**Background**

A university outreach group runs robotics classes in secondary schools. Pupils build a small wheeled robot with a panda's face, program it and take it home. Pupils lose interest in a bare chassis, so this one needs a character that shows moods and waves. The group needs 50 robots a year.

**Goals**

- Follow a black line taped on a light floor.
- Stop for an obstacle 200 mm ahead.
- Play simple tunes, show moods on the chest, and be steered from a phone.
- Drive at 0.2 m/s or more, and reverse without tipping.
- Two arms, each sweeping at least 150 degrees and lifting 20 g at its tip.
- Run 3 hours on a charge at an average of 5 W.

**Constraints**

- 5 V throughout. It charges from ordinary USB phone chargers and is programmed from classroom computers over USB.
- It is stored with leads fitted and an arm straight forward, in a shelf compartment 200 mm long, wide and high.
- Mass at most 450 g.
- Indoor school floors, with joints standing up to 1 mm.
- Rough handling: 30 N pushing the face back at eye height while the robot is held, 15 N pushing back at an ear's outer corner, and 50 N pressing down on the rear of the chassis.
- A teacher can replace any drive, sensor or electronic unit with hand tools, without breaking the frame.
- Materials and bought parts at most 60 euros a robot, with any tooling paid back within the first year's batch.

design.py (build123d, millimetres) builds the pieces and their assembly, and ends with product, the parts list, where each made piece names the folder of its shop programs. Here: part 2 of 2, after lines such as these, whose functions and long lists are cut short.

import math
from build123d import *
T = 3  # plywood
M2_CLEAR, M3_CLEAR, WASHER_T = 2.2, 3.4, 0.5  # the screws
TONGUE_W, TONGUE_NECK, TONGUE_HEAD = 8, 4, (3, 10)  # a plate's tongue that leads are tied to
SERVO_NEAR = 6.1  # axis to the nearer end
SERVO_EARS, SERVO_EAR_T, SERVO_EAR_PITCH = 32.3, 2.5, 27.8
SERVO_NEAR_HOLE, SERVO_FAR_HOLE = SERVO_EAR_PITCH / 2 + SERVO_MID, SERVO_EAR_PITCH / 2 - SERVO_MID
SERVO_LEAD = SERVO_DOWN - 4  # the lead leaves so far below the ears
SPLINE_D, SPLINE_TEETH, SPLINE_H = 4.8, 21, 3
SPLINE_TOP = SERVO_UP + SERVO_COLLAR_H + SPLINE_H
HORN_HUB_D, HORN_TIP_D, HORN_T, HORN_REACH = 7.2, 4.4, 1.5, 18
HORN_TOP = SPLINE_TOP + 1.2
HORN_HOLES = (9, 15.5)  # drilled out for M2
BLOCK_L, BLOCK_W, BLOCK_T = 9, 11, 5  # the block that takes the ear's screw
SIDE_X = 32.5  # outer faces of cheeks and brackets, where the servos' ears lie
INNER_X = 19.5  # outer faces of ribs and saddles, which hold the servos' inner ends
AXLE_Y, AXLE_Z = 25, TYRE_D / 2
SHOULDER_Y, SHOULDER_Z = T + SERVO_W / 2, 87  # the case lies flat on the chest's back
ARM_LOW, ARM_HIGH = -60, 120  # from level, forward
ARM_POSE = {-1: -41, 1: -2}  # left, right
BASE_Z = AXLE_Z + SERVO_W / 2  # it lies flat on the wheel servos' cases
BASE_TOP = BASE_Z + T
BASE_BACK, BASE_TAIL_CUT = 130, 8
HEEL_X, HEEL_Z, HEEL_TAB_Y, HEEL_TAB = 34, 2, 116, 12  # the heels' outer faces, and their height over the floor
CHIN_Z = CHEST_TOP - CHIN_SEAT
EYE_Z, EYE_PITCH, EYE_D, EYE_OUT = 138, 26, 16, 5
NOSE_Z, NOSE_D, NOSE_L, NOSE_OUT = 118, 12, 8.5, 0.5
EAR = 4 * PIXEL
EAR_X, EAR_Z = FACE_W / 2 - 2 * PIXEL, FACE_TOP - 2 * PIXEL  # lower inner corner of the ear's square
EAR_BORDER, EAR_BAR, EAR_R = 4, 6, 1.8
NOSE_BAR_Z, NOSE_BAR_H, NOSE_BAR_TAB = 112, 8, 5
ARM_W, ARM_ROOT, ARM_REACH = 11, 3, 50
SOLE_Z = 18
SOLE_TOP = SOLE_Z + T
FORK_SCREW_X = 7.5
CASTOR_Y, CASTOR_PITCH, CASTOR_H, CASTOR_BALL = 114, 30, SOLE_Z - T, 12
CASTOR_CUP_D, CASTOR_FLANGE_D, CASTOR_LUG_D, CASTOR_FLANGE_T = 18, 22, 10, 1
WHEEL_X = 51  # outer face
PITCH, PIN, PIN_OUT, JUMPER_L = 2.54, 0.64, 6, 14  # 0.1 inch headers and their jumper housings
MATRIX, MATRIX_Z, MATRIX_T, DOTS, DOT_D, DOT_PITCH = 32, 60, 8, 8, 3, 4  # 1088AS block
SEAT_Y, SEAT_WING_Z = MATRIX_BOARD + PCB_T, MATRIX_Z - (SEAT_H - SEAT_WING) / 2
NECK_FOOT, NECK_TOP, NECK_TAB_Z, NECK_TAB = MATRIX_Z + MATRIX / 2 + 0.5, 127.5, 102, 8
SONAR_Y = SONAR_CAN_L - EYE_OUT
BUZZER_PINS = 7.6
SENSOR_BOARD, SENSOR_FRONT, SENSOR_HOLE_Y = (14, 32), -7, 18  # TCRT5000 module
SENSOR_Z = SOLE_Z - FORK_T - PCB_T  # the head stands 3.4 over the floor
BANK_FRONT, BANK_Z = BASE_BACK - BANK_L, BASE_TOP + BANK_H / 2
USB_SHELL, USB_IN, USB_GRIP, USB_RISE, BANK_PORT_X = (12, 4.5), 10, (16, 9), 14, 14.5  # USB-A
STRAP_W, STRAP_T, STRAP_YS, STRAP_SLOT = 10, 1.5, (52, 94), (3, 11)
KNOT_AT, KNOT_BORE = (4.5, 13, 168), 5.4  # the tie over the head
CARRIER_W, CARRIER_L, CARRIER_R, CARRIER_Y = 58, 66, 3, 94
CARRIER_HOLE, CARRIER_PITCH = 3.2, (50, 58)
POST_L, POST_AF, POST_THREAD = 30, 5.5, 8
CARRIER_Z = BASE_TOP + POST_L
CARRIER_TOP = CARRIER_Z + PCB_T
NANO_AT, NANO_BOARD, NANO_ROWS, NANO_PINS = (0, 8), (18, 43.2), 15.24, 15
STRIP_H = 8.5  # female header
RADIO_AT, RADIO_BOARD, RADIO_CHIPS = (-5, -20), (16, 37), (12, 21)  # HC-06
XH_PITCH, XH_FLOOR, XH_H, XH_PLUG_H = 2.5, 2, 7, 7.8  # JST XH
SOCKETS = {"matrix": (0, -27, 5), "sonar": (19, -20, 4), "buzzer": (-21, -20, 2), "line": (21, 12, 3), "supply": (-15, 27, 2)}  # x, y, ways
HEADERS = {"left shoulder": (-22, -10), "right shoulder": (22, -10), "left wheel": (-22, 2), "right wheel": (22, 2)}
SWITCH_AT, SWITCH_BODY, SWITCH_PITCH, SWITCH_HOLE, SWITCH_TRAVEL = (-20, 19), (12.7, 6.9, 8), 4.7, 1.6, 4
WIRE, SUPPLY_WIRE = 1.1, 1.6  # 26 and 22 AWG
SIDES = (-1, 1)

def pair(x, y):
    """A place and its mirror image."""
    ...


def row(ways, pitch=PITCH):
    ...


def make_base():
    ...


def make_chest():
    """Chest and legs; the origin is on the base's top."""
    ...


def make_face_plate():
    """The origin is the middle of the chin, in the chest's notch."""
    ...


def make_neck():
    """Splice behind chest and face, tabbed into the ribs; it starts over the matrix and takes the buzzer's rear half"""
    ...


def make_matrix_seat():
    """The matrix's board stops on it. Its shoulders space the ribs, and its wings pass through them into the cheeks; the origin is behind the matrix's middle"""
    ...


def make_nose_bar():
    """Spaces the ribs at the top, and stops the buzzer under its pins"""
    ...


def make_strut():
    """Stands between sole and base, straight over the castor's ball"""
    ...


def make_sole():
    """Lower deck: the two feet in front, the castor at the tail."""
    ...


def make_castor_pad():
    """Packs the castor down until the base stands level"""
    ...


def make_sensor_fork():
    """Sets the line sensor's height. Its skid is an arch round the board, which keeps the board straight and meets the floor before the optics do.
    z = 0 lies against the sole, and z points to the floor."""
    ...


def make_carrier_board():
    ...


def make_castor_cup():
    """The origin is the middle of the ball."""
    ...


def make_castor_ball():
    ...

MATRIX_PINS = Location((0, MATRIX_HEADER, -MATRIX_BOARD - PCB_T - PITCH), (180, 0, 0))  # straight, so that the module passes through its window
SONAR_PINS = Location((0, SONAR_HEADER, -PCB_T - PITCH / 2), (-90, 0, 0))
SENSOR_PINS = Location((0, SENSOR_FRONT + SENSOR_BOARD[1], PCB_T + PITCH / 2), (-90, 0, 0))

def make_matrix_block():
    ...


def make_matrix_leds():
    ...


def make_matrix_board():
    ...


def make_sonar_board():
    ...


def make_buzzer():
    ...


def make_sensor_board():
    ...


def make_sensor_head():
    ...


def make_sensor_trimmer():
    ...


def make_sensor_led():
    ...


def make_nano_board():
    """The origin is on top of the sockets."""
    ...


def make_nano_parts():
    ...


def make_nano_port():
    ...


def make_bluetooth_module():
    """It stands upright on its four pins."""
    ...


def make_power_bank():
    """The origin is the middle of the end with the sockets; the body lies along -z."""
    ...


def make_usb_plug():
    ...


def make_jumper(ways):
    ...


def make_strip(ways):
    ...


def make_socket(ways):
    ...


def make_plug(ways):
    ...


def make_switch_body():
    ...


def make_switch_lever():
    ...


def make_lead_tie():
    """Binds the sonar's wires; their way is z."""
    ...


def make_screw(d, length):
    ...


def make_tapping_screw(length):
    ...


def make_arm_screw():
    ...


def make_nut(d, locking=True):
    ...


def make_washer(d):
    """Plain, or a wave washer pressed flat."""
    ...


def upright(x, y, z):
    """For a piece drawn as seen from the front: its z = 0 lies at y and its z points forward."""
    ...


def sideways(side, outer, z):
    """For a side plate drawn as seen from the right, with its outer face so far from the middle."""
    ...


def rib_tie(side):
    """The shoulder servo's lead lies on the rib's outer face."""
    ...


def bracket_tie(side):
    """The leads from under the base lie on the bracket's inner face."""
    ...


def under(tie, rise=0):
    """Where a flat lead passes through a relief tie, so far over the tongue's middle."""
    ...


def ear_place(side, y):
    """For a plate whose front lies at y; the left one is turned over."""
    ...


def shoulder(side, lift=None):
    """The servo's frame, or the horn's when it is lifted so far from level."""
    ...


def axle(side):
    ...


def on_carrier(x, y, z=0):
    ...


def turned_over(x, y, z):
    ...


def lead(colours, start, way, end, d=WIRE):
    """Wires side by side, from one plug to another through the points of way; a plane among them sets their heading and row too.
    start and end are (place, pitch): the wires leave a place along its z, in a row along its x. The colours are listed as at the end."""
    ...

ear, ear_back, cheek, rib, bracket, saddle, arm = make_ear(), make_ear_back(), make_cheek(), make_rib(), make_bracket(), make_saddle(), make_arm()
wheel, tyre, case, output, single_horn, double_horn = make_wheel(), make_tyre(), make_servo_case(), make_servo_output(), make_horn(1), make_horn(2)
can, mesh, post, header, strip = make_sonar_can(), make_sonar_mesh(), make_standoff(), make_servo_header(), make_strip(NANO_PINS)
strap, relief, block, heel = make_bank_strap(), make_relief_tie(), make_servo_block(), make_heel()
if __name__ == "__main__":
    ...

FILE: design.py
    jumper, socket, plug = {n: make_jumper(n) for n in (1, 3, 5)}, {n: make_socket(n) for n in (2, 3, 4, 5)}, {n: make_plug(n) for n in (2, 3, 4, 5)}
    tapping, m3x8, m3x12 = {n: make_tapping_screw(n) for n in (6, 8, 10)}, make_screw(3, 8), make_screw(3, 12)
    arm_screw, m2_nut, m3_nut, m3_washer = make_arm_screw(), make_nut(2), make_nut(3), make_washer(3)

    horns = [shoulder(s, ARM_POSE[s]) for s in SIDES]
    hubs = [axle(s) * turned_over(0, 0, WHEEL_X - SIDE_X) for s in SIDES]
    servo_ears = [*[shoulder(s) * Rot(0, 0, 180) * Pos(SERVO_FAR_HOLE, 0) for s in SIDES], *[axle(s) * Pos(SERVO_NEAR_HOLE, 0) for s in SIDES]]
    posts = [(x, CARRIER_Y + y) for x in row(2, CARRIER_PITCH[0]) for y in row(2, CARRIER_PITCH[1])]
    post_ends = [*[turned_over(x, y, BASE_Z) for x, y in posts], *[Pos(x, y, CARRIER_TOP) for x, y in posts]]
    matrix, sonar, sensor = upright(0, 0, MATRIX_Z), upright(0, SONAR_Y, EYE_Z), Pos(0, 0, SENSOR_Z)
    nose, nano, switch = upright(0, -NOSE_OUT, NOSE_Z), on_carrier(*NANO_AT, STRIP_H), on_carrier(*SWITCH_AT)
    bank = Plane((0, BASE_BACK, BANK_Z), x_dir=(-1, 0, 0), z_dir=(0, 1, 0)).location
    castor = Pos(0, CASTOR_Y, CASTOR_BALL / 2)
    sockets = {name: on_carrier(x, y) for name, (x, y, _) in SOCKETS.items()}
    plugs = {name: place * Pos(0, 0, XH_FLOOR) for name, place in sockets.items()}
    servo_plugs = {name: on_carrier(x, y, PITCH) * Rot(0, 0, 180 * (x > 0)) for name, (x, y) in HEADERS.items()}

    assembly = Compound(children=[
        Pos(0, 0, BASE_Z) * make_base(),  # Base-1
        upright(0, T, BASE_TOP) * make_chest(),  # Chest-1
        upright(0, T, CHIN_Z) * make_face_plate(),  # Face plate-1
        upright(0, 2 * T, NECK_FOOT) * make_neck(),  # Neck-1
        upright(0, SEAT_Y + T, MATRIX_Z) * make_matrix_seat(),  # Matrix seat-1
        upright(0, NOSE_L - NOSE_OUT + T, NOSE_BAR_Z) * make_nose_bar(),  # Nose bar-1
        *[ear_place(s, 0) * ear for s in SIDES],  # Ear
        *[ear_place(s, T) * ear_back for s in SIDES],  # Ear back
        *[sideways(s, SIDE_X, BASE_TOP) * cheek for s in SIDES],  # Cheek
        *[sideways(s, INNER_X, BASE_TOP) * rib for s in SIDES],  # Rib
        *[sideways(s, SIDE_X, SOLE_TOP) * bracket for s in SIDES],  # Bracket
        *[sideways(s, INNER_X, SOLE_TOP) * saddle for s in SIDES],  # Saddle
        Pos(0, 0, SOLE_Z) * make_sole(),  # Sole-1
        Pos(0, CASTOR_Y) * sideways(1, T / 2, SOLE_TOP) * make_strut(),  # Strut-1
        *[sideways(s, HEEL_X, BASE_Z) * heel for s in SIDES],  # Heel
        Location((0, 0, SOLE_Z), (0, 180, 0)) * make_sensor_fork(),  # Sensor fork-1
        *[Pos(x, y, SOLE_TOP) * tapping[8] for x, y in pair(FORK_SCREW_X, SENSOR_HOLE_Y)],  # Fork screw
        Pos(0, CASTOR_Y, CASTOR_H) * make_castor_pad(),  # Castor pad-1
        castor * make_castor_cup(),  # Castor cup-1
        castor * make_castor_ball(),  # Castor ball-1
        *[shoulder(s) * case for s in SIDES],  # Shoulder servo
        *[place * output for place in horns],  # Shoulder output
        *[place * single_horn for place in horns],  # Arm horn
        *[place * Pos(0, 0, HORN_TOP) * arm for place in horns],  # Arm
        *[place * Pos(0, 0, HORN_TOP) * tapping[6] for place in horns],  # Horn screw
        *[place * Pos(x, 0, HORN_TOP + T) * arm_screw for place in horns for x in HORN_HOLES],  # Arm screw
        *[place * turned_over(x, 0, HORN_TOP - HORN_T) * m2_nut for place in horns for x in HORN_HOLES],  # Arm nut
        *[axle(s) * case for s in SIDES],  # Wheel servo
        *[axle(s) * output for s in SIDES],  # Wheel output
        *[axle(s) * double_horn for s in SIDES],  # Wheel horn
        *[place * wheel for place in hubs],  # Wheel
        *[place * tyre for place in hubs],  # Tyre
        *[place * turned_over(0, 0, 0) * tapping[10] for place in hubs],  # Hub screw
        *[place * Pos(0, 0, SERVO_EAR_T) * tapping[10] for place in servo_ears],  # Servo screw
        *[place * Pos(0, 0, -T - BLOCK_T) * block for place in servo_ears],  # Servo block
        matrix * make_matrix_block(),  # Matrix block-1
        matrix * make_matrix_leds(),  # Matrix LEDs-1
        matrix * make_matrix_board(),  # Matrix board-1
        matrix * MATRIX_PINS * jumper[5],  # Matrix jumper-1
        sonar * make_sonar_board(),  # Sonar board-1
        *[sonar * Pos(x, 0) * can for x in row(2, EYE_PITCH)],  # Sonar can
        *[sonar * Pos(x, 0) * mesh for x in row(2, EYE_PITCH)],  # Sonar mesh
        *[sonar * SONAR_PINS * Pos(x, 0) * jumper[1] for x in row(4)],  # Sonar jumper
        Plane(KNOT_AT, x_dir=(-1, 0, 1.4), z_dir=(1.4, 0.9, 1)).location * make_lead_tie(),  # Lead tie-1
        nose * make_buzzer(),  # Buzzer-1
        *[nose * turned_over(x, 0, -NOSE_L) * jumper[1] for x in row(2, BUZZER_PINS)],  # Buzzer jumper
        sensor * make_sensor_board(),  # Sensor board-1
        sensor * make_sensor_head(),  # Sensor head-1
        sensor * make_sensor_trimmer(),  # Sensor trimmer-1
        sensor * make_sensor_led(),  # Sensor LED-1
        sensor * SENSOR_PINS * jumper[3],  # Sensor jumper-1
        turned_over(0, SENSOR_HOLE_Y, SENSOR_Z - WASHER_T) * m3x12,  # Sensor screw-1
        turned_over(0, SENSOR_HOLE_Y, SENSOR_Z) * m3_washer,  # Sensor washer-1
        Pos(0, SENSOR_HOLE_Y, SOLE_Z) * make_nut(3, locking=False),  # Sensor nut-1
        *[turned_over(x, CASTOR_Y, CASTOR_H - CASTOR_FLANGE_T) * m3x12 for x in row(2, CASTOR_PITCH)],  # Castor screw
        *[Pos(x, CASTOR_Y, SOLE_TOP) * m3_washer for x in row(2, CASTOR_PITCH)],  # Castor washer
        *[Pos(x, CASTOR_Y, SOLE_TOP + WASHER_T) * m3_nut for x in row(2, CASTOR_PITCH)],  # Castor nut
        bank * make_power_bank(),  # Power bank-1
        bank * make_usb_plug(),  # USB plug-1
        *[upright(0, y, BASE_TOP) * strap for y in STRAP_YS],  # Bank strap
        *[place(s).location * relief for place in (rib_tie, bracket_tie) for s in SIDES],  # Relief tie
        *[Pos(x, y, BASE_TOP) * post for x, y in posts],  # Standoff
        *[place * Pos(0, 0, WASHER_T) * m3x8 for place in post_ends[:4]],  # Base screw
        *[place * Pos(0, 0, WASHER_T) * m3x8 for place in post_ends[4:]],  # Board screw
        *[place * m3_washer for place in post_ends],  # Standoff washer
        Pos(0, CARRIER_Y, CARRIER_Z) * make_carrier_board(),  # Carrier board-1
        *[on_carrier(NANO_AT[0] + x, NANO_AT[1]) * Rot(0, 0, 90) * strip for x in row(2, NANO_ROWS)],  # Nano socket
        nano * make_nano_board(),  # Nano board-1
        nano * make_nano_parts(),  # Nano parts-1
        nano * make_nano_port(),  # Nano port-1
        on_carrier(*RADIO_AT) * make_strip(4),  # Radio socket-1
        on_carrier(*RADIO_AT, STRIP_H) * make_bluetooth_module(),  # Bluetooth module-1
        switch * make_switch_body(),  # Switch body-1
        switch * make_switch_lever(),  # Switch lever-1
        *[on_carrier(*at) * header for at in HEADERS.values()],  # Servo header
        *[place * jumper[3] for place in servo_plugs.values()],  # Servo plug
        sockets["matrix"] * socket[5],  # Matrix socket-1
        sockets["sonar"] * socket[4],  # Sonar socket-1
        sockets["line"] * socket[3],  # Line socket-1
        sockets["buzzer"] * socket[2],  # Buzzer socket-1
        sockets["supply"] * socket[2],  # Supply socket-1
        plugs["matrix"] * plug[5],  # Matrix plug-1
        plugs["sonar"] * plug[4],  # Sonar plug-1
        plugs["line"] * plug[3],  # Line plug-1
        plugs["buzzer"] * plug[2],  # Buzzer plug-1
        plugs["supply"] * plug[2],  # Supply plug-1
    ])

    def copies(name, count):
        return [f"{name}-{k + 1}" for k in range(count)]

    def of_arm(name, k):
        return copies(name, 4)[2 * k - 2:2 * k]

    def plate(folder, colour):
        return {"folder": folder, "material": "plywood", "finish": f"{colour} paint"}

    def printed(folder):
        return {"folder": folder, "material": "PETG", "finish": "black plastic"}

    def unit(name, material, finish, grams, **more):
        return {"bought": name, "material": material, "finish": finish, "grams": grams, **more}

    def servo_lead(frame, header_name, way):
        start = frame * Location((SERVO_NEAR, 0, -SERVO_LEAD), (0, 90, 0)) * Rot(0, 0, 90)
        return lead(("brown", "red", "orange"), (start, WIRE + 0.05), way, jumper_end(servo_plugs[header_name]))

    def jumper_end(place, pitch=PITCH):
        return place * Pos(0, 0, JUMPER_L), pitch

    def plug_end(name):
        return plugs[name] * Pos(0, 0, XH_PLUG_H), XH_PITCH

    def wheel_way(s):
        return [(s * 21, 44, 30), (s * 24, 64, 30.5), under(bracket_tie(s), TONGUE_W / 4 - 0.2), (s * 28.7, 91, 32), (s * 31, 96.5, 38), (s * 36, 97, 64), (s * 39, 96, 88), (s * 31, 96, 98)]

    line_colours = ("orange", "black", "red")
    line_way = [(0, 48, 18.5), (3, 54, 24.5), (14, 63, 25.5), (26, 74, 27), under(bracket_tie(1), 0.2 - TONGUE_W / 4), (28.9, 91, 28), (30, 99, 30), (32, 102, 38)]

    def with_block(name, k, s, number):
        return {"group": f"{name}-{k} with block", "steps": [{"put": [f"{name}-{k}"]}, put(f"Servo block-{number}", (-s, 0, 0), 10)]}

    def fit_servo(joint, k, s, screw, path):
        return [{"put": [f"{joint} servo-{k}", f"{joint} output-{k}"], "path": path}, put(f"Servo screw-{screw}", (s, 0, 0), 20)]

    def put(names, way, travel):
        return {"put": [names] if isinstance(names, str) else names, "from": list(way), "travel": travel}

    ABOVE, BELOW, AHEAD, BEHIND = (0, 0, 1), (0, 0, -1), (0, -1, 0), (0, 1, 0)
    SG90, FS90R = "SG90 hobby servo 9 g, plastic gears and spline, 180 deg, 0.15 N m, 5 V 0.7 A", "FS90R hobby servo 9 g, plastic gears and spline, endless, 0.15 N m, 5 V 0.7 A"
    LED_MATRIX, SONAR = "LED matrix module 8 x 8 red, MAX7219, 5 V 1.5 W", "ultrasonic sensor module HC-SR04, 5 V 15 mA"
    LINE_SENSOR, NANO = "line sensor module TCRT5000, 5 V 20 mA", "Arduino Nano v3 module, 5 V"
    CASTOR, SWITCH = "ball castor 12, two-hole flange 30, 15 high, steel ball", "slide switch SPDT, 12.7 x 6.9, 4 mm travel, lever 4"
    CABLE_TIE = "cable tie 2.5 x 100, nylon, 80 N"
    post_threads = [{"male": False, "d": 3, "pitch": 0.5, "from": [0, 0, a], "to": [0, 0, b]} for a, b in ((0, POST_THREAD), (POST_L, POST_L - POST_THREAD))]
    named_sides = [(1, -1, "left"), (2, 1, "right")]
    leads = ["Matrix", "Sonar", "Line", "Buzzer", "Supply"]
    soldered = [*copies("Nano socket", 2), "Radio socket-1", *copies("Servo header", 4), *[f"{name} socket-1" for name in leads]]

    product = {
        "name": "PandaBot, DYOR teaching robot",
        "yearly": 50,
        "pieces": {
            "Base": plate("base", "black"), "Chest": plate("chest", "black"), "Face plate": plate("face", "white"), "Neck": plate("neck", "black"),
            "Ear": plate("ear", "black"), "Ear back": plate("ear_back", "white"), "Cheek": plate("cheek", "black"), "Bracket": plate("bracket", "black"),
            "Rib": plate("rib", "black"), "Saddle": plate("saddle", "black"),
            "Matrix seat": plate("matrix_seat", "black"), "Nose bar": plate("nose_bar", "black"), "Strut": plate("strut", "black"),
            "Sole": plate("sole", "white"), "Heel": plate("heel", "black"), "Castor pad": plate("castor_pad", "black"), "Arm": plate("arm", "white"),
            "Wheel": printed("wheel"), "Sensor fork": printed("sensor_fork"), "Servo block": printed("servo_block"),
            "Carrier board": {"folder": "carrier_board", "material": "FR4", "finish": "#b3241f plastic"},
            "Tyre": unit("silicone tyre 60 x 8 for a 54 rim", "silicone", "black rubber", 4.5),
            "Castor cup": unit(CASTOR, "zinc steel", "zinc steel", 10), "Castor ball": unit(CASTOR, "bearing steel", "chrome", 7.1),
            "Shoulder servo": unit(SG90, "pc", "#27349b plastic", 8.8), "Shoulder output": unit(SG90, "pom", "white plastic", 0.2),
            "Wheel servo": unit(FS90R, "pc", "#27349b plastic", 8.8), "Wheel output": unit(FS90R, "pom", "white plastic", 0.2),
            "Arm horn": unit("single horn, 21-tooth spline", "pa6", "white plastic", 0.3),  # horns come with a row of 1 mm holes; only those drilled out for M2 are drawn
            "Wheel horn": unit("double horn, 21-tooth spline", "pa6", "black plastic", 0.4),
            "Matrix block": unit(LED_MATRIX, "epoxy", "black plastic", 8), "Matrix LEDs": unit(LED_MATRIX, "epoxy", "#ff5a78 plastic", 0.5),
            "Matrix board": unit(LED_MATRIX, "FR4", "#1c3f8f plastic", 5),
            "Sonar board": unit(SONAR, "FR4", "#1c3f8f plastic", 4.3), "Sonar can": unit(SONAR, "aluminium", "aluminium", 2),
            "Sonar mesh": unit(SONAR, "stainless steel 304", "#26201e paint", 0.1),
            "Buzzer": unit("magnetic buzzer 12 x 8.5, 42 ohm, 5 V", "pbt", "black plastic", 2),
            "Sensor board": unit(LINE_SENSOR, "FR4", "#1b2a55 plastic", 2.5), "Sensor head": unit(LINE_SENSOR, "pc", "black plastic", 0.4),
            "Sensor trimmer": unit(LINE_SENSOR, "pbt", "#2a62c9 plastic", 0.5), "Sensor LED": unit(LINE_SENSOR, "epoxy", "#20e090 plastic", 0.1),
            "Nano board": unit(NANO, "FR4", "#1c3f8f plastic", 3), "Nano parts": unit(NANO, "pbt", "black plastic", 3), "Nano port": unit(NANO, "brass", "nickel", 1),
            "Bluetooth module": unit("Bluetooth module HC-06, 5 V 40 mA", "FR4", "#1c3f8f plastic", 3.5),
            "Power bank": unit("USB power bank 5 V 3 A, lithium battery 5200 mAh with protection circuit and thermistor", "abs", "black plastic", 120),
            "USB plug": unit("USB-A plug, angled, on a two-wire 22 AWG lead, 3 A", "pvc", "black plastic", 5),
            "Switch body": unit(SWITCH, "zinc steel", "zinc steel", 1.5), "Switch lever": unit(SWITCH, "pom", "black plastic", 0.3),
            # The common 2.54 mm headers, male and female; each is drawn in one piece with its contacts
            "Nano socket": unit("socket strip 15-way, 2.54 mm pitch, 8.5 mm high, 3 A", "pbt", "black plastic", 0.7),
            "Radio socket": unit("socket strip 4-way, 2.54 mm pitch, 8.5 mm high, 3 A", "pbt", "black plastic", 0.2),
            "Servo header": unit("servo connector, 3 straight pins at 2.54 mm, 3 A", "pbt", "black plastic", 0.2),
            "Servo plug": unit("JR plug 3-way, 2.54 mm pitch, 3 A", "pbt", "black plastic", 0.4),
            **{f"{name} jumper": unit(f"jumper plug {ways}-way, 2.54 mm pitch", "pbt", "black plastic", 0.15 * ways)
               for name, ways in (("Matrix", 5), ("Sonar", 1), ("Sensor", 3), ("Buzzer", 1))},
            **{f"{name} {part}": unit(f"JST XH {part} {SOCKETS[name.lower()][2]}-way, 3 A", "pa6", "white plastic", 0.4) for name in leads for part in ("socket", "plug")},
            "Bank strap": unit("hook-and-loop strap 10 x 170", "fabric", "black fabric", 0.8),
            "Lead tie": unit(CABLE_TIE, "pa66", "white plastic", 0.1, flexible=True), "Relief tie": unit(CABLE_TIE, "pa66", "black plastic", 0.1, flexible=True),
            "Standoff": unit("hexagon standoff M3 x 30, female-female, 5.5 across flats, aluminium", "aluminium", "aluminium", 1.9, threads=post_threads),
            "Horn screw": {"bought": "TAPPING 2x6"}, "Hub screw": {"bought": "TAPPING 2x10"},
            "Arm screw": {"bought": "ISO10642 M2x8"}, "Arm nut": {"bought": "ISO10511 M2"},
            "Servo screw": {"bought": "TAPPING 2x10"}, "Fork screw": {"bought": "TAPPING 2x8"},
            "Base screw": {"bought": "ISO7045 M3x8"}, "Board screw": {"bought": "ISO7045 M3x8"}, "Standoff washer": {"bought": "DIN137 M3"},
            "Castor screw": {"bought": "ISO7045 M3x12"}, "Castor washer": {"bought": "ISO7089 M3"}, "Castor nut": {"bought": "ISO10511 M3"},
            "Sensor screw": {"bought": "ISO7045 M3x12"}, "Sensor washer": {"bought": "DIN137 M3"}, "Sensor nut": {"bought": "ISO4032 M3"},
        },
        "bodies": {
            "chassis": ["Base-1"],
            **{f"{side} arm": [f"Shoulder output-{k}", f"Arm horn-{k}", f"Arm-{k}", f"Horn screw-{k}", *of_arm("Arm screw", k), *of_arm("Arm nut", k)]
               for k, _, side in named_sides},
            **{f"{side} wheel": [f"Wheel output-{k}", f"Wheel horn-{k}", f"Wheel-{k}", f"Tyre-{k}", f"Hub screw-{k}"] for k, _, side in named_sides},
            "castor ball": ["Castor ball-1"],
            "switch lever": ["Switch lever-1"],
        },
        "joins": [
            # The frame: wood glue, on faces that the paint leaves bare
            *[[a, b, "glue"] for a, b in (("Chest-1", "Base-1"), ("Chest-1", "Sole-1"), ("Neck-1", "Chest-1"), ("Neck-1", "Face plate-1"), ("Face plate-1", "Chest-1"),
                                          ("Strut-1", "Base-1"), ("Strut-1", "Sole-1"), ("Castor pad-1", "Sole-1"))],
            *[[f"{a}-{k}", b.format(k), "glue"] for k in (1, 2) for a, b in (
                ("Ear", "Face plate-1"), ("Ear back", "Face plate-1"), ("Ear back", "Ear-{}"), ("Cheek", "Base-1"), ("Cheek", "Chest-1"),
                ("Rib", "Base-1"), ("Rib", "Chest-1"), ("Rib", "Face plate-1"), ("Bracket", "Base-1"), ("Bracket", "Sole-1"),
                ("Saddle", "Base-1"), ("Saddle", "Sole-1"), ("Saddle", "Chest-1"), ("Ear back", "Rib-{}"), ("Heel", "Base-1"),
                ("Rib", "Neck-1"), ("Rib", "Nose bar-1"), ("Rib", "Matrix seat-1"), ("Cheek", "Matrix seat-1"))],
            # A drop of cyanoacrylate keeps each block in its dovetail until the screw is in
            *[[a, b, "glue"] for a, b in zip(copies("Servo block", 4), [*copies("Cheek", 2), *copies("Bracket", 2)])],
            # Once a servo is screwed down, a bead of hot-melt glue along its free end keeps it flat on its plate; the bead peels off with alcohol
            *[[f"{a}-{k}", b, "glue"] for k in (1, 2) for a, b in (("Shoulder servo", "Chest-1"), ("Wheel servo", "Base-1"))],
            # The modules: each lies against a stop, and a bead of hot-melt glue from behind keeps it there
            *[[a, b, "glue"] for a, b in (("Matrix board-1", "Matrix seat-1"), ("Buzzer-1", "Neck-1"), ("Sonar can-1", "Face plate-1"), ("Sonar can-2", "Face plate-1"))],
            *[[name, "Carrier board-1", "solder"] for name in (*soldered, "Switch body-1")],
            # A horn is a push fit on its spline and is held by the centre screw; a tyre is stretched over its ridge
            *[[f"{a}-{k}", f"{b}-{k}", "press"] for k in (1, 2) for a, b in (("Arm horn", "Shoulder output"), ("Wheel horn", "Wheel output"), ("Tyre", "Wheel"))],
            # Plugs and plugged boards are gripped by spring contacts and pull off by hand
            *[[f"{a}-{k}", b, "press"] for k in (1, 2) for a, b in (("Buzzer jumper", "Buzzer-1"), ("Nano socket", "Nano parts-1"))],
            *[[f"{name} plug-1", f"{name} socket-1", "press"] for name in leads],
            *[[f"{name} jumper-1", f"{name} board-1", "press"] for name in ("Matrix", "Sensor")],
            *[[name, "Sonar board-1", "press"] for name in copies("Sonar jumper", 4)],
            *[[f"Servo plug-{k}", f"Servo header-{k}", "press"] for k in (1, 2, 3, 4)],
            ["Bluetooth module-1", "Radio socket-1", "press"], ["USB plug-1", "Power bank-1", "press"],
            ["Matrix board-1", "Matrix block-1", "solder"], ["Matrix LEDs-1", "Matrix block-1", "glue"],  # as sold, the dots are potted and the block is plugged into soldered sockets
            # The straps close by hook and loop and the ties by a ratchet
            *[[name, other, "tie"] for name in copies("Bank strap", 2) for other in ("Power bank-1", "Base-1")],
            *[[name, other, "tie"] for name, other in zip(copies("Relief tie", 4), [*copies("Rib", 2), *copies("Bracket", 2)])],
        ],
        "joints": [
            *[{"name": f"{side} shoulder", "type": "hinge", "on": "chassis", "moves": f"{side} arm", "at": [s * (SIDE_X + SPLINE_TOP - SPLINE_H), SHOULDER_Y, SHOULDER_Z],
               "axis": [-1, 0, 0], "range": [ARM_LOW - ARM_POSE[s], ARM_HIGH - ARM_POSE[s]]} for _, s, side in named_sides],
            *[{"name": f"{side} wheel", "type": "hinge", "on": "chassis", "moves": f"{side} wheel", "at": [s * (SIDE_X + SPLINE_TOP - SPLINE_H), AXLE_Y, AXLE_Z],
               "axis": [1, 0, 0]} for _, s, side in named_sides],
            {"name": "castor", "type": "hinge", "on": "chassis", "moves": "castor ball", "at": list(castor.position), "axis": [1, 0, 0]},  # the ball rolls every way
            {"name": "power switch", "type": "slide", "on": "chassis", "moves": "switch lever", "at": list((switch * Pos(0, 0, SWITCH_BODY[2])).position),
             "axis": [1, 0, 0], "range": [0, SWITCH_TRAVEL], "holds_by": ["Switch lever-1", "Switch body-1"]},  # by the switch's own detent
        ],
        "stops": [{"joint": "power switch", "at": at, "between": ["Switch lever-1", "Switch body-1"]} for at in (0, SWITCH_TRAVEL)],
        # The program ramps each change of a wheel's speed over 0.3 s
        "drives": [
            *[{"joint": f"{side} shoulder", "by": [f"Shoulder servo-{k}", f"Shoulder output-{k}"], "rated": 0.05, "peak": 0.15, "speed": 500, "brake": False} for k, _, side in named_sides],
            *[{"joint": f"{side} wheel", "by": [f"Wheel servo-{k}", f"Wheel output-{k}"], "rated": 0.05, "peak": 0.15, "speed": 500, "brake": False} for k, _, side in named_sides],
        ],
        "tools": [{"on": f"Arm-{k + 1}", "at": list((place * Pos(ARM_REACH, 0, HORN_TOP + T / 2)).position), "payload_kg": 0.02} for k, place in enumerate(horns)],
        "rolls": {"along": [0, -1, 0], "wheels": [["left wheel", "Tyre-1"], ["right wheel", "Tyre-2"], ["castor", "Castor ball-1"]]},
        # Supply: 5 V, 3 A from the power bank, by the 22 AWG USB lead to J1 and switch SW1, which stops every drive. About 1 A flows in use. The bank cuts out on a short circuit.
        # Servo rail: 5 V through the current limiter Q2, Q3, R6, 2.2 A (2.5 A at most), with reservoir C1. Any three servos get their starting current from it; when all four start
        # or the wheels reverse, they share the limit for some 30 ms, and only this rail dips. Each servo has a resettable fuse, F2 to F5 (0.3 A hold, 0.6 A trip), which opens when it is held fast.
        # Module rail: 5 V, 0.46 A, taken ahead of the limiter through resettable fuse F1 (1.1 A hold, 1.95 A trip). So the bank is asked for 2.5 + 0.46 = 2.96 A at most, and the Nano keeps 4.55 V.
        # The Nano's pins stand in brackets. Servos, 0.15 A running and 0.7 A stalled, each with its own driver. The shoulders hold a position by their potentiometers: left J2 (A2), right J3 (D5).
        # The wheels run at a set speed, without feedback: left J4 (A1), right J5 (D6). Servo plugs have no key; 5 V is the middle pin, so one turned round does no harm.
        # Matrix, 0.3 A: J6 (D10, D11, D12). Sonar, 15 mA: J7 (D2, D3). Line sensor, 20 mA: J8 (D7). Buzzer, 55 mA: J9, through Q1 (A3). Bluetooth, 40 mA: in J10 (A4, A5).
        # Nano, 30 mA: in its sockets, on the module rail behind a Schottky diode, so that its programming lead can't feed the servos. The other wires are 26 AWG (2.2 A); plugs and switch bear 3 A.
        # The servos' leads come 250 long; what is spare lies looped over the carrier and is left out here
        "cables": [
            *servo_lead(shoulder(-1), "left shoulder", [(-20.6, 14, 100), under(rib_tie(-1)), (-20.3, 35, 102), (-22, 70, 101)]),
            *servo_lead(shoulder(1), "right shoulder", [(20.6, 14, 100), under(rib_tie(1)), (20.8, 34, 102.5), (30, 44, 108), (47, 50, 109), (66, 58, 96), (77, 66, 82), (83, 74, 76),
                                                        (76, 82, 77), (62, 82, 84), (44, 82, 95), (29, 83, 97)]),
            *servo_lead(axle(-1), "left wheel", wheel_way(-1)),
            *servo_lead(axle(1), "right wheel", wheel_way(1)),
            *lead(("red", "black", "green", "blue", "white"), jumper_end(matrix * MATRIX_PINS), [(0, 42, 79), (0, 52, 90), (0, 62, 93)], plug_end("matrix")),
            # With its pins upward the HC-SR04 reads Gnd, Echo, Trig, Vcc from the left. Its lead turns over behind the head, so that J7 has
            # Vcc (black) on way 1, Trig (white) on 2, Echo (grey) on 3 and Gnd (purple) on 4
            *lead(("black", "white", "grey", "purple"), jumper_end(sonar * SONAR_PINS),
                  [KNOT_AT, (13, 19, 171), (24, 28, 156), (21, 47, 130), Plane((18, 69, 102), x_dir=(1, 2, 1), z_dir=(0, 1, -2))], plug_end("sonar")),
            *lead(("yellow", "black"), jumper_end(nose * turned_over(0, 0, -NOSE_L), BUZZER_PINS), [(-7, 32, 122), (-24, 30, 133), (-38, 26, 134), (-43, 26, 127), (-37, 36, 116), (-26, 66, 98)],
                  plug_end("buzzer")),
            *lead(line_colours, jumper_end(sensor * SENSOR_PINS), [*line_way, (35, 104, 62), (37, 104, 82), (29, 105, 92)], plug_end("line"))[1:],
            *lead(line_colours, jumper_end(sensor * SENSOR_PINS), [*line_way, (44, 98, 48), (61, 84, 56), (69, 74, 74), (58, 76, 96), (34, 102, 102)], plug_end("line"))[:1],
            *lead(("red", "black"), (bank * Location((0, USB_RISE, USB_GRIP[1] / 2), (-90, 0, 0)), SUPPLY_WIRE + 0.05), [(-6, 136, 77), (-13, 135, 90), (-15, 126, 93)],
                  plug_end("supply"), SUPPLY_WIRE),
        ],
        # The frame is glued up first; every unit goes into the finished frame and comes out of it again.
        # The spine's plates interlock by their tabs and go into the base while their glue is wet, so that the base is their jig.
        "order": [
            {"put": ["Base-1"]},
            *[with_block(name, k, s, k + first) for name, first in (("Cheek", 0), ("Bracket", 2)) for k, s, _ in named_sides],
            {"group": "spine", "steps": [
                {"put": ["Rib-1"]},
                put(["Matrix seat-1", "Nose bar-1"], (1, 0, 0), 20),
                put("Rib-2", (1, 0, 0), 20),
                *[put(f"@Cheek-{k} with block", (s, 0, 0), 10) for k, s, _ in named_sides],
                put("Neck-1", AHEAD, 10)]},
            put("@spine", ABOVE, 10),
            put("Chest-1", ABOVE, 110),
            put(copies("Ear back", 2), AHEAD, 10),
            put("Face plate-1", AHEAD, 10),
            put(copies("Ear", 2), AHEAD, 10),
            {"group": "underside", "steps": [
                {"put": ["Sole-1"]},
                put(["Sensor fork-1", "Castor pad-1"], BELOW, 10),
                put(copies("Fork screw", 2), ABOVE, 15),
                put([*copies("Saddle", 2), "Strut-1"], ABOVE, 10),
                *[put(f"@Bracket-{k} with block", ABOVE, 10) for k in (1, 2)]]},
            put("@underside", BELOW, 25),
            put(copies("Heel", 2), BELOW, 10),
            put(copies("Standoff", 4), ABOVE, 10),
            put(copies("Standoff washer", 4), BELOW, 25),
            put(copies("Base screw", 4), BELOW, 35),
            # A wheel servo follows its lead in, 5 ahead of its place; when the lead has passed bracket and block, it moves back and is pushed home
            *[step for k, s, _ in named_sides for step in (
                *fit_servo("Shoulder", k, s, k, [[s * 30, 0, 0]]), *fit_servo("Wheel", k, s, k + 2, [[s * 3.1, 0, 0], [0, -5, 0], [s * 30, 0, 0]]))],
            put(["Matrix block-1", "Matrix LEDs-1", "Matrix board-1"], AHEAD, 30),
            put("Matrix jumper-1", BEHIND, 20),
            put("Buzzer-1", AHEAD, 20),
            put(["Sonar board-1", *copies("Sonar can", 2), *copies("Sonar mesh", 2)], BEHIND, 20),
            *[put(name, ABOVE, 20) for name in copies("Sonar jumper", 4)],
            put(copies("Buzzer jumper", 2), BEHIND, 20),
            put(["Castor cup-1", "Castor ball-1"], BELOW, 10),
            put(copies("Castor screw", 2), BELOW, 20),
            {"put": copies("Castor washer", 2), "path": [[0, 0, 6], [0, 30, 0]]},
            {"put": copies("Castor nut", 2), "path": [[0, 0, 6], [0, 30, 0]]},
            put("Sensor nut-1", AHEAD, 30),
            {"put": ["Sensor board-1", "Sensor head-1", "Sensor trimmer-1", "Sensor LED-1"], "path": [[0, 0, -2.9], [0, -45, 0]]},  # through the skid's arch
            put("Sensor washer-1", BELOW, 15),
            put("Sensor screw-1", BELOW, 20),
            put("Sensor jumper-1", BEHIND, 10),
            {"group": "controller", "steps": [
                {"put": ["Carrier board-1"]},
                put(soldered, ABOVE, 15),
                put(["Switch body-1", "Switch lever-1"], ABOVE, 15),
                put(["Nano board-1", "Nano parts-1", "Nano port-1"], ABOVE, 20),
                put("Bluetooth module-1", ABOVE, 15)]},
            put("@controller", ABOVE, 20),
            put(copies("Standoff washer", 8)[4:], ABOVE, 20),
            put(copies("Board screw", 4), ABOVE, 20),
            put("Power bank-1", BEHIND, 95),
            {"put": copies("Bank strap", 2), "in_place": "tied"},
            *[step for k, s, side in named_sides for step in (
                put(f"Wheel horn-{k}", (s, 0, 0), 10),
                {"group": f"{side} tyre", "steps": [{"put": [f"Wheel-{k}"]}, put(f"Tyre-{k}", (s, 0, 0), 12)]},
                put(f"@{side} tyre", (s, 0, 0), 15),
                {"group": f"{side} paw", "steps": [
                    {"put": [f"Arm-{k}"]}, put(f"Arm horn-{k}", (-s, 0, 0), 10), put(of_arm("Arm screw", k), (s, 0, 0), 10), put(of_arm("Arm nut", k), (-s, 0, 0), 6)]},
                put(f"@{side} paw", (s, 0, 0), 12),
                put([f"Horn screw-{k}", f"Hub screw-{k}"], (s, 0, 0), 12))],
            put([*copies("Servo plug", 4), *[f"{name} plug-1" for name in leads]], ABOVE, 40),
            put("USB plug-1", BEHIND, 15),
            {"put": [*copies("Relief tie", 4), "Lead tie-1"], "in_place": "tied"},
        ],
        "show": [
            {"light": True, "seconds": 0.5},
            {"move": {"roll": 150}, "seconds": 1.5},
            {"move": {"left shoulder": 120, "right shoulder": 85}, "seconds": 1},
            {"move": {"left shoulder": 120, "right shoulder": -50}, "seconds": 0.7},
            {"move": {"left shoulder": -15, "right shoulder": 85}, "seconds": 0.8},
            {"move": {"roll": 0, "left shoulder": 0, "right shoulder": 0}, "seconds": 1.5},
        ],
        "spec": {"grams": 330, "volts": 5, "watts": 5, "run_hours": 3, "loads": [
            {"on": "Face plate-1", "newtons": 30, "way": [0, 1, 0], "at": [0, 0, EYE_Z]},
            {"on": "Ear-2", "newtons": 15, "way": [0, 1, 0], "at": [EAR_X + EAR - EAR_BORDER / 2, 0, EAR_Z + EAR - EAR_BORDER / 2]},
            *[{"on": "Base-1", "newtons": 50, "way": [0, 0, -1], "at": [0, y, BASE_TOP]} for y in (CARRIER_Y, CASTOR_Y)]]},
    }
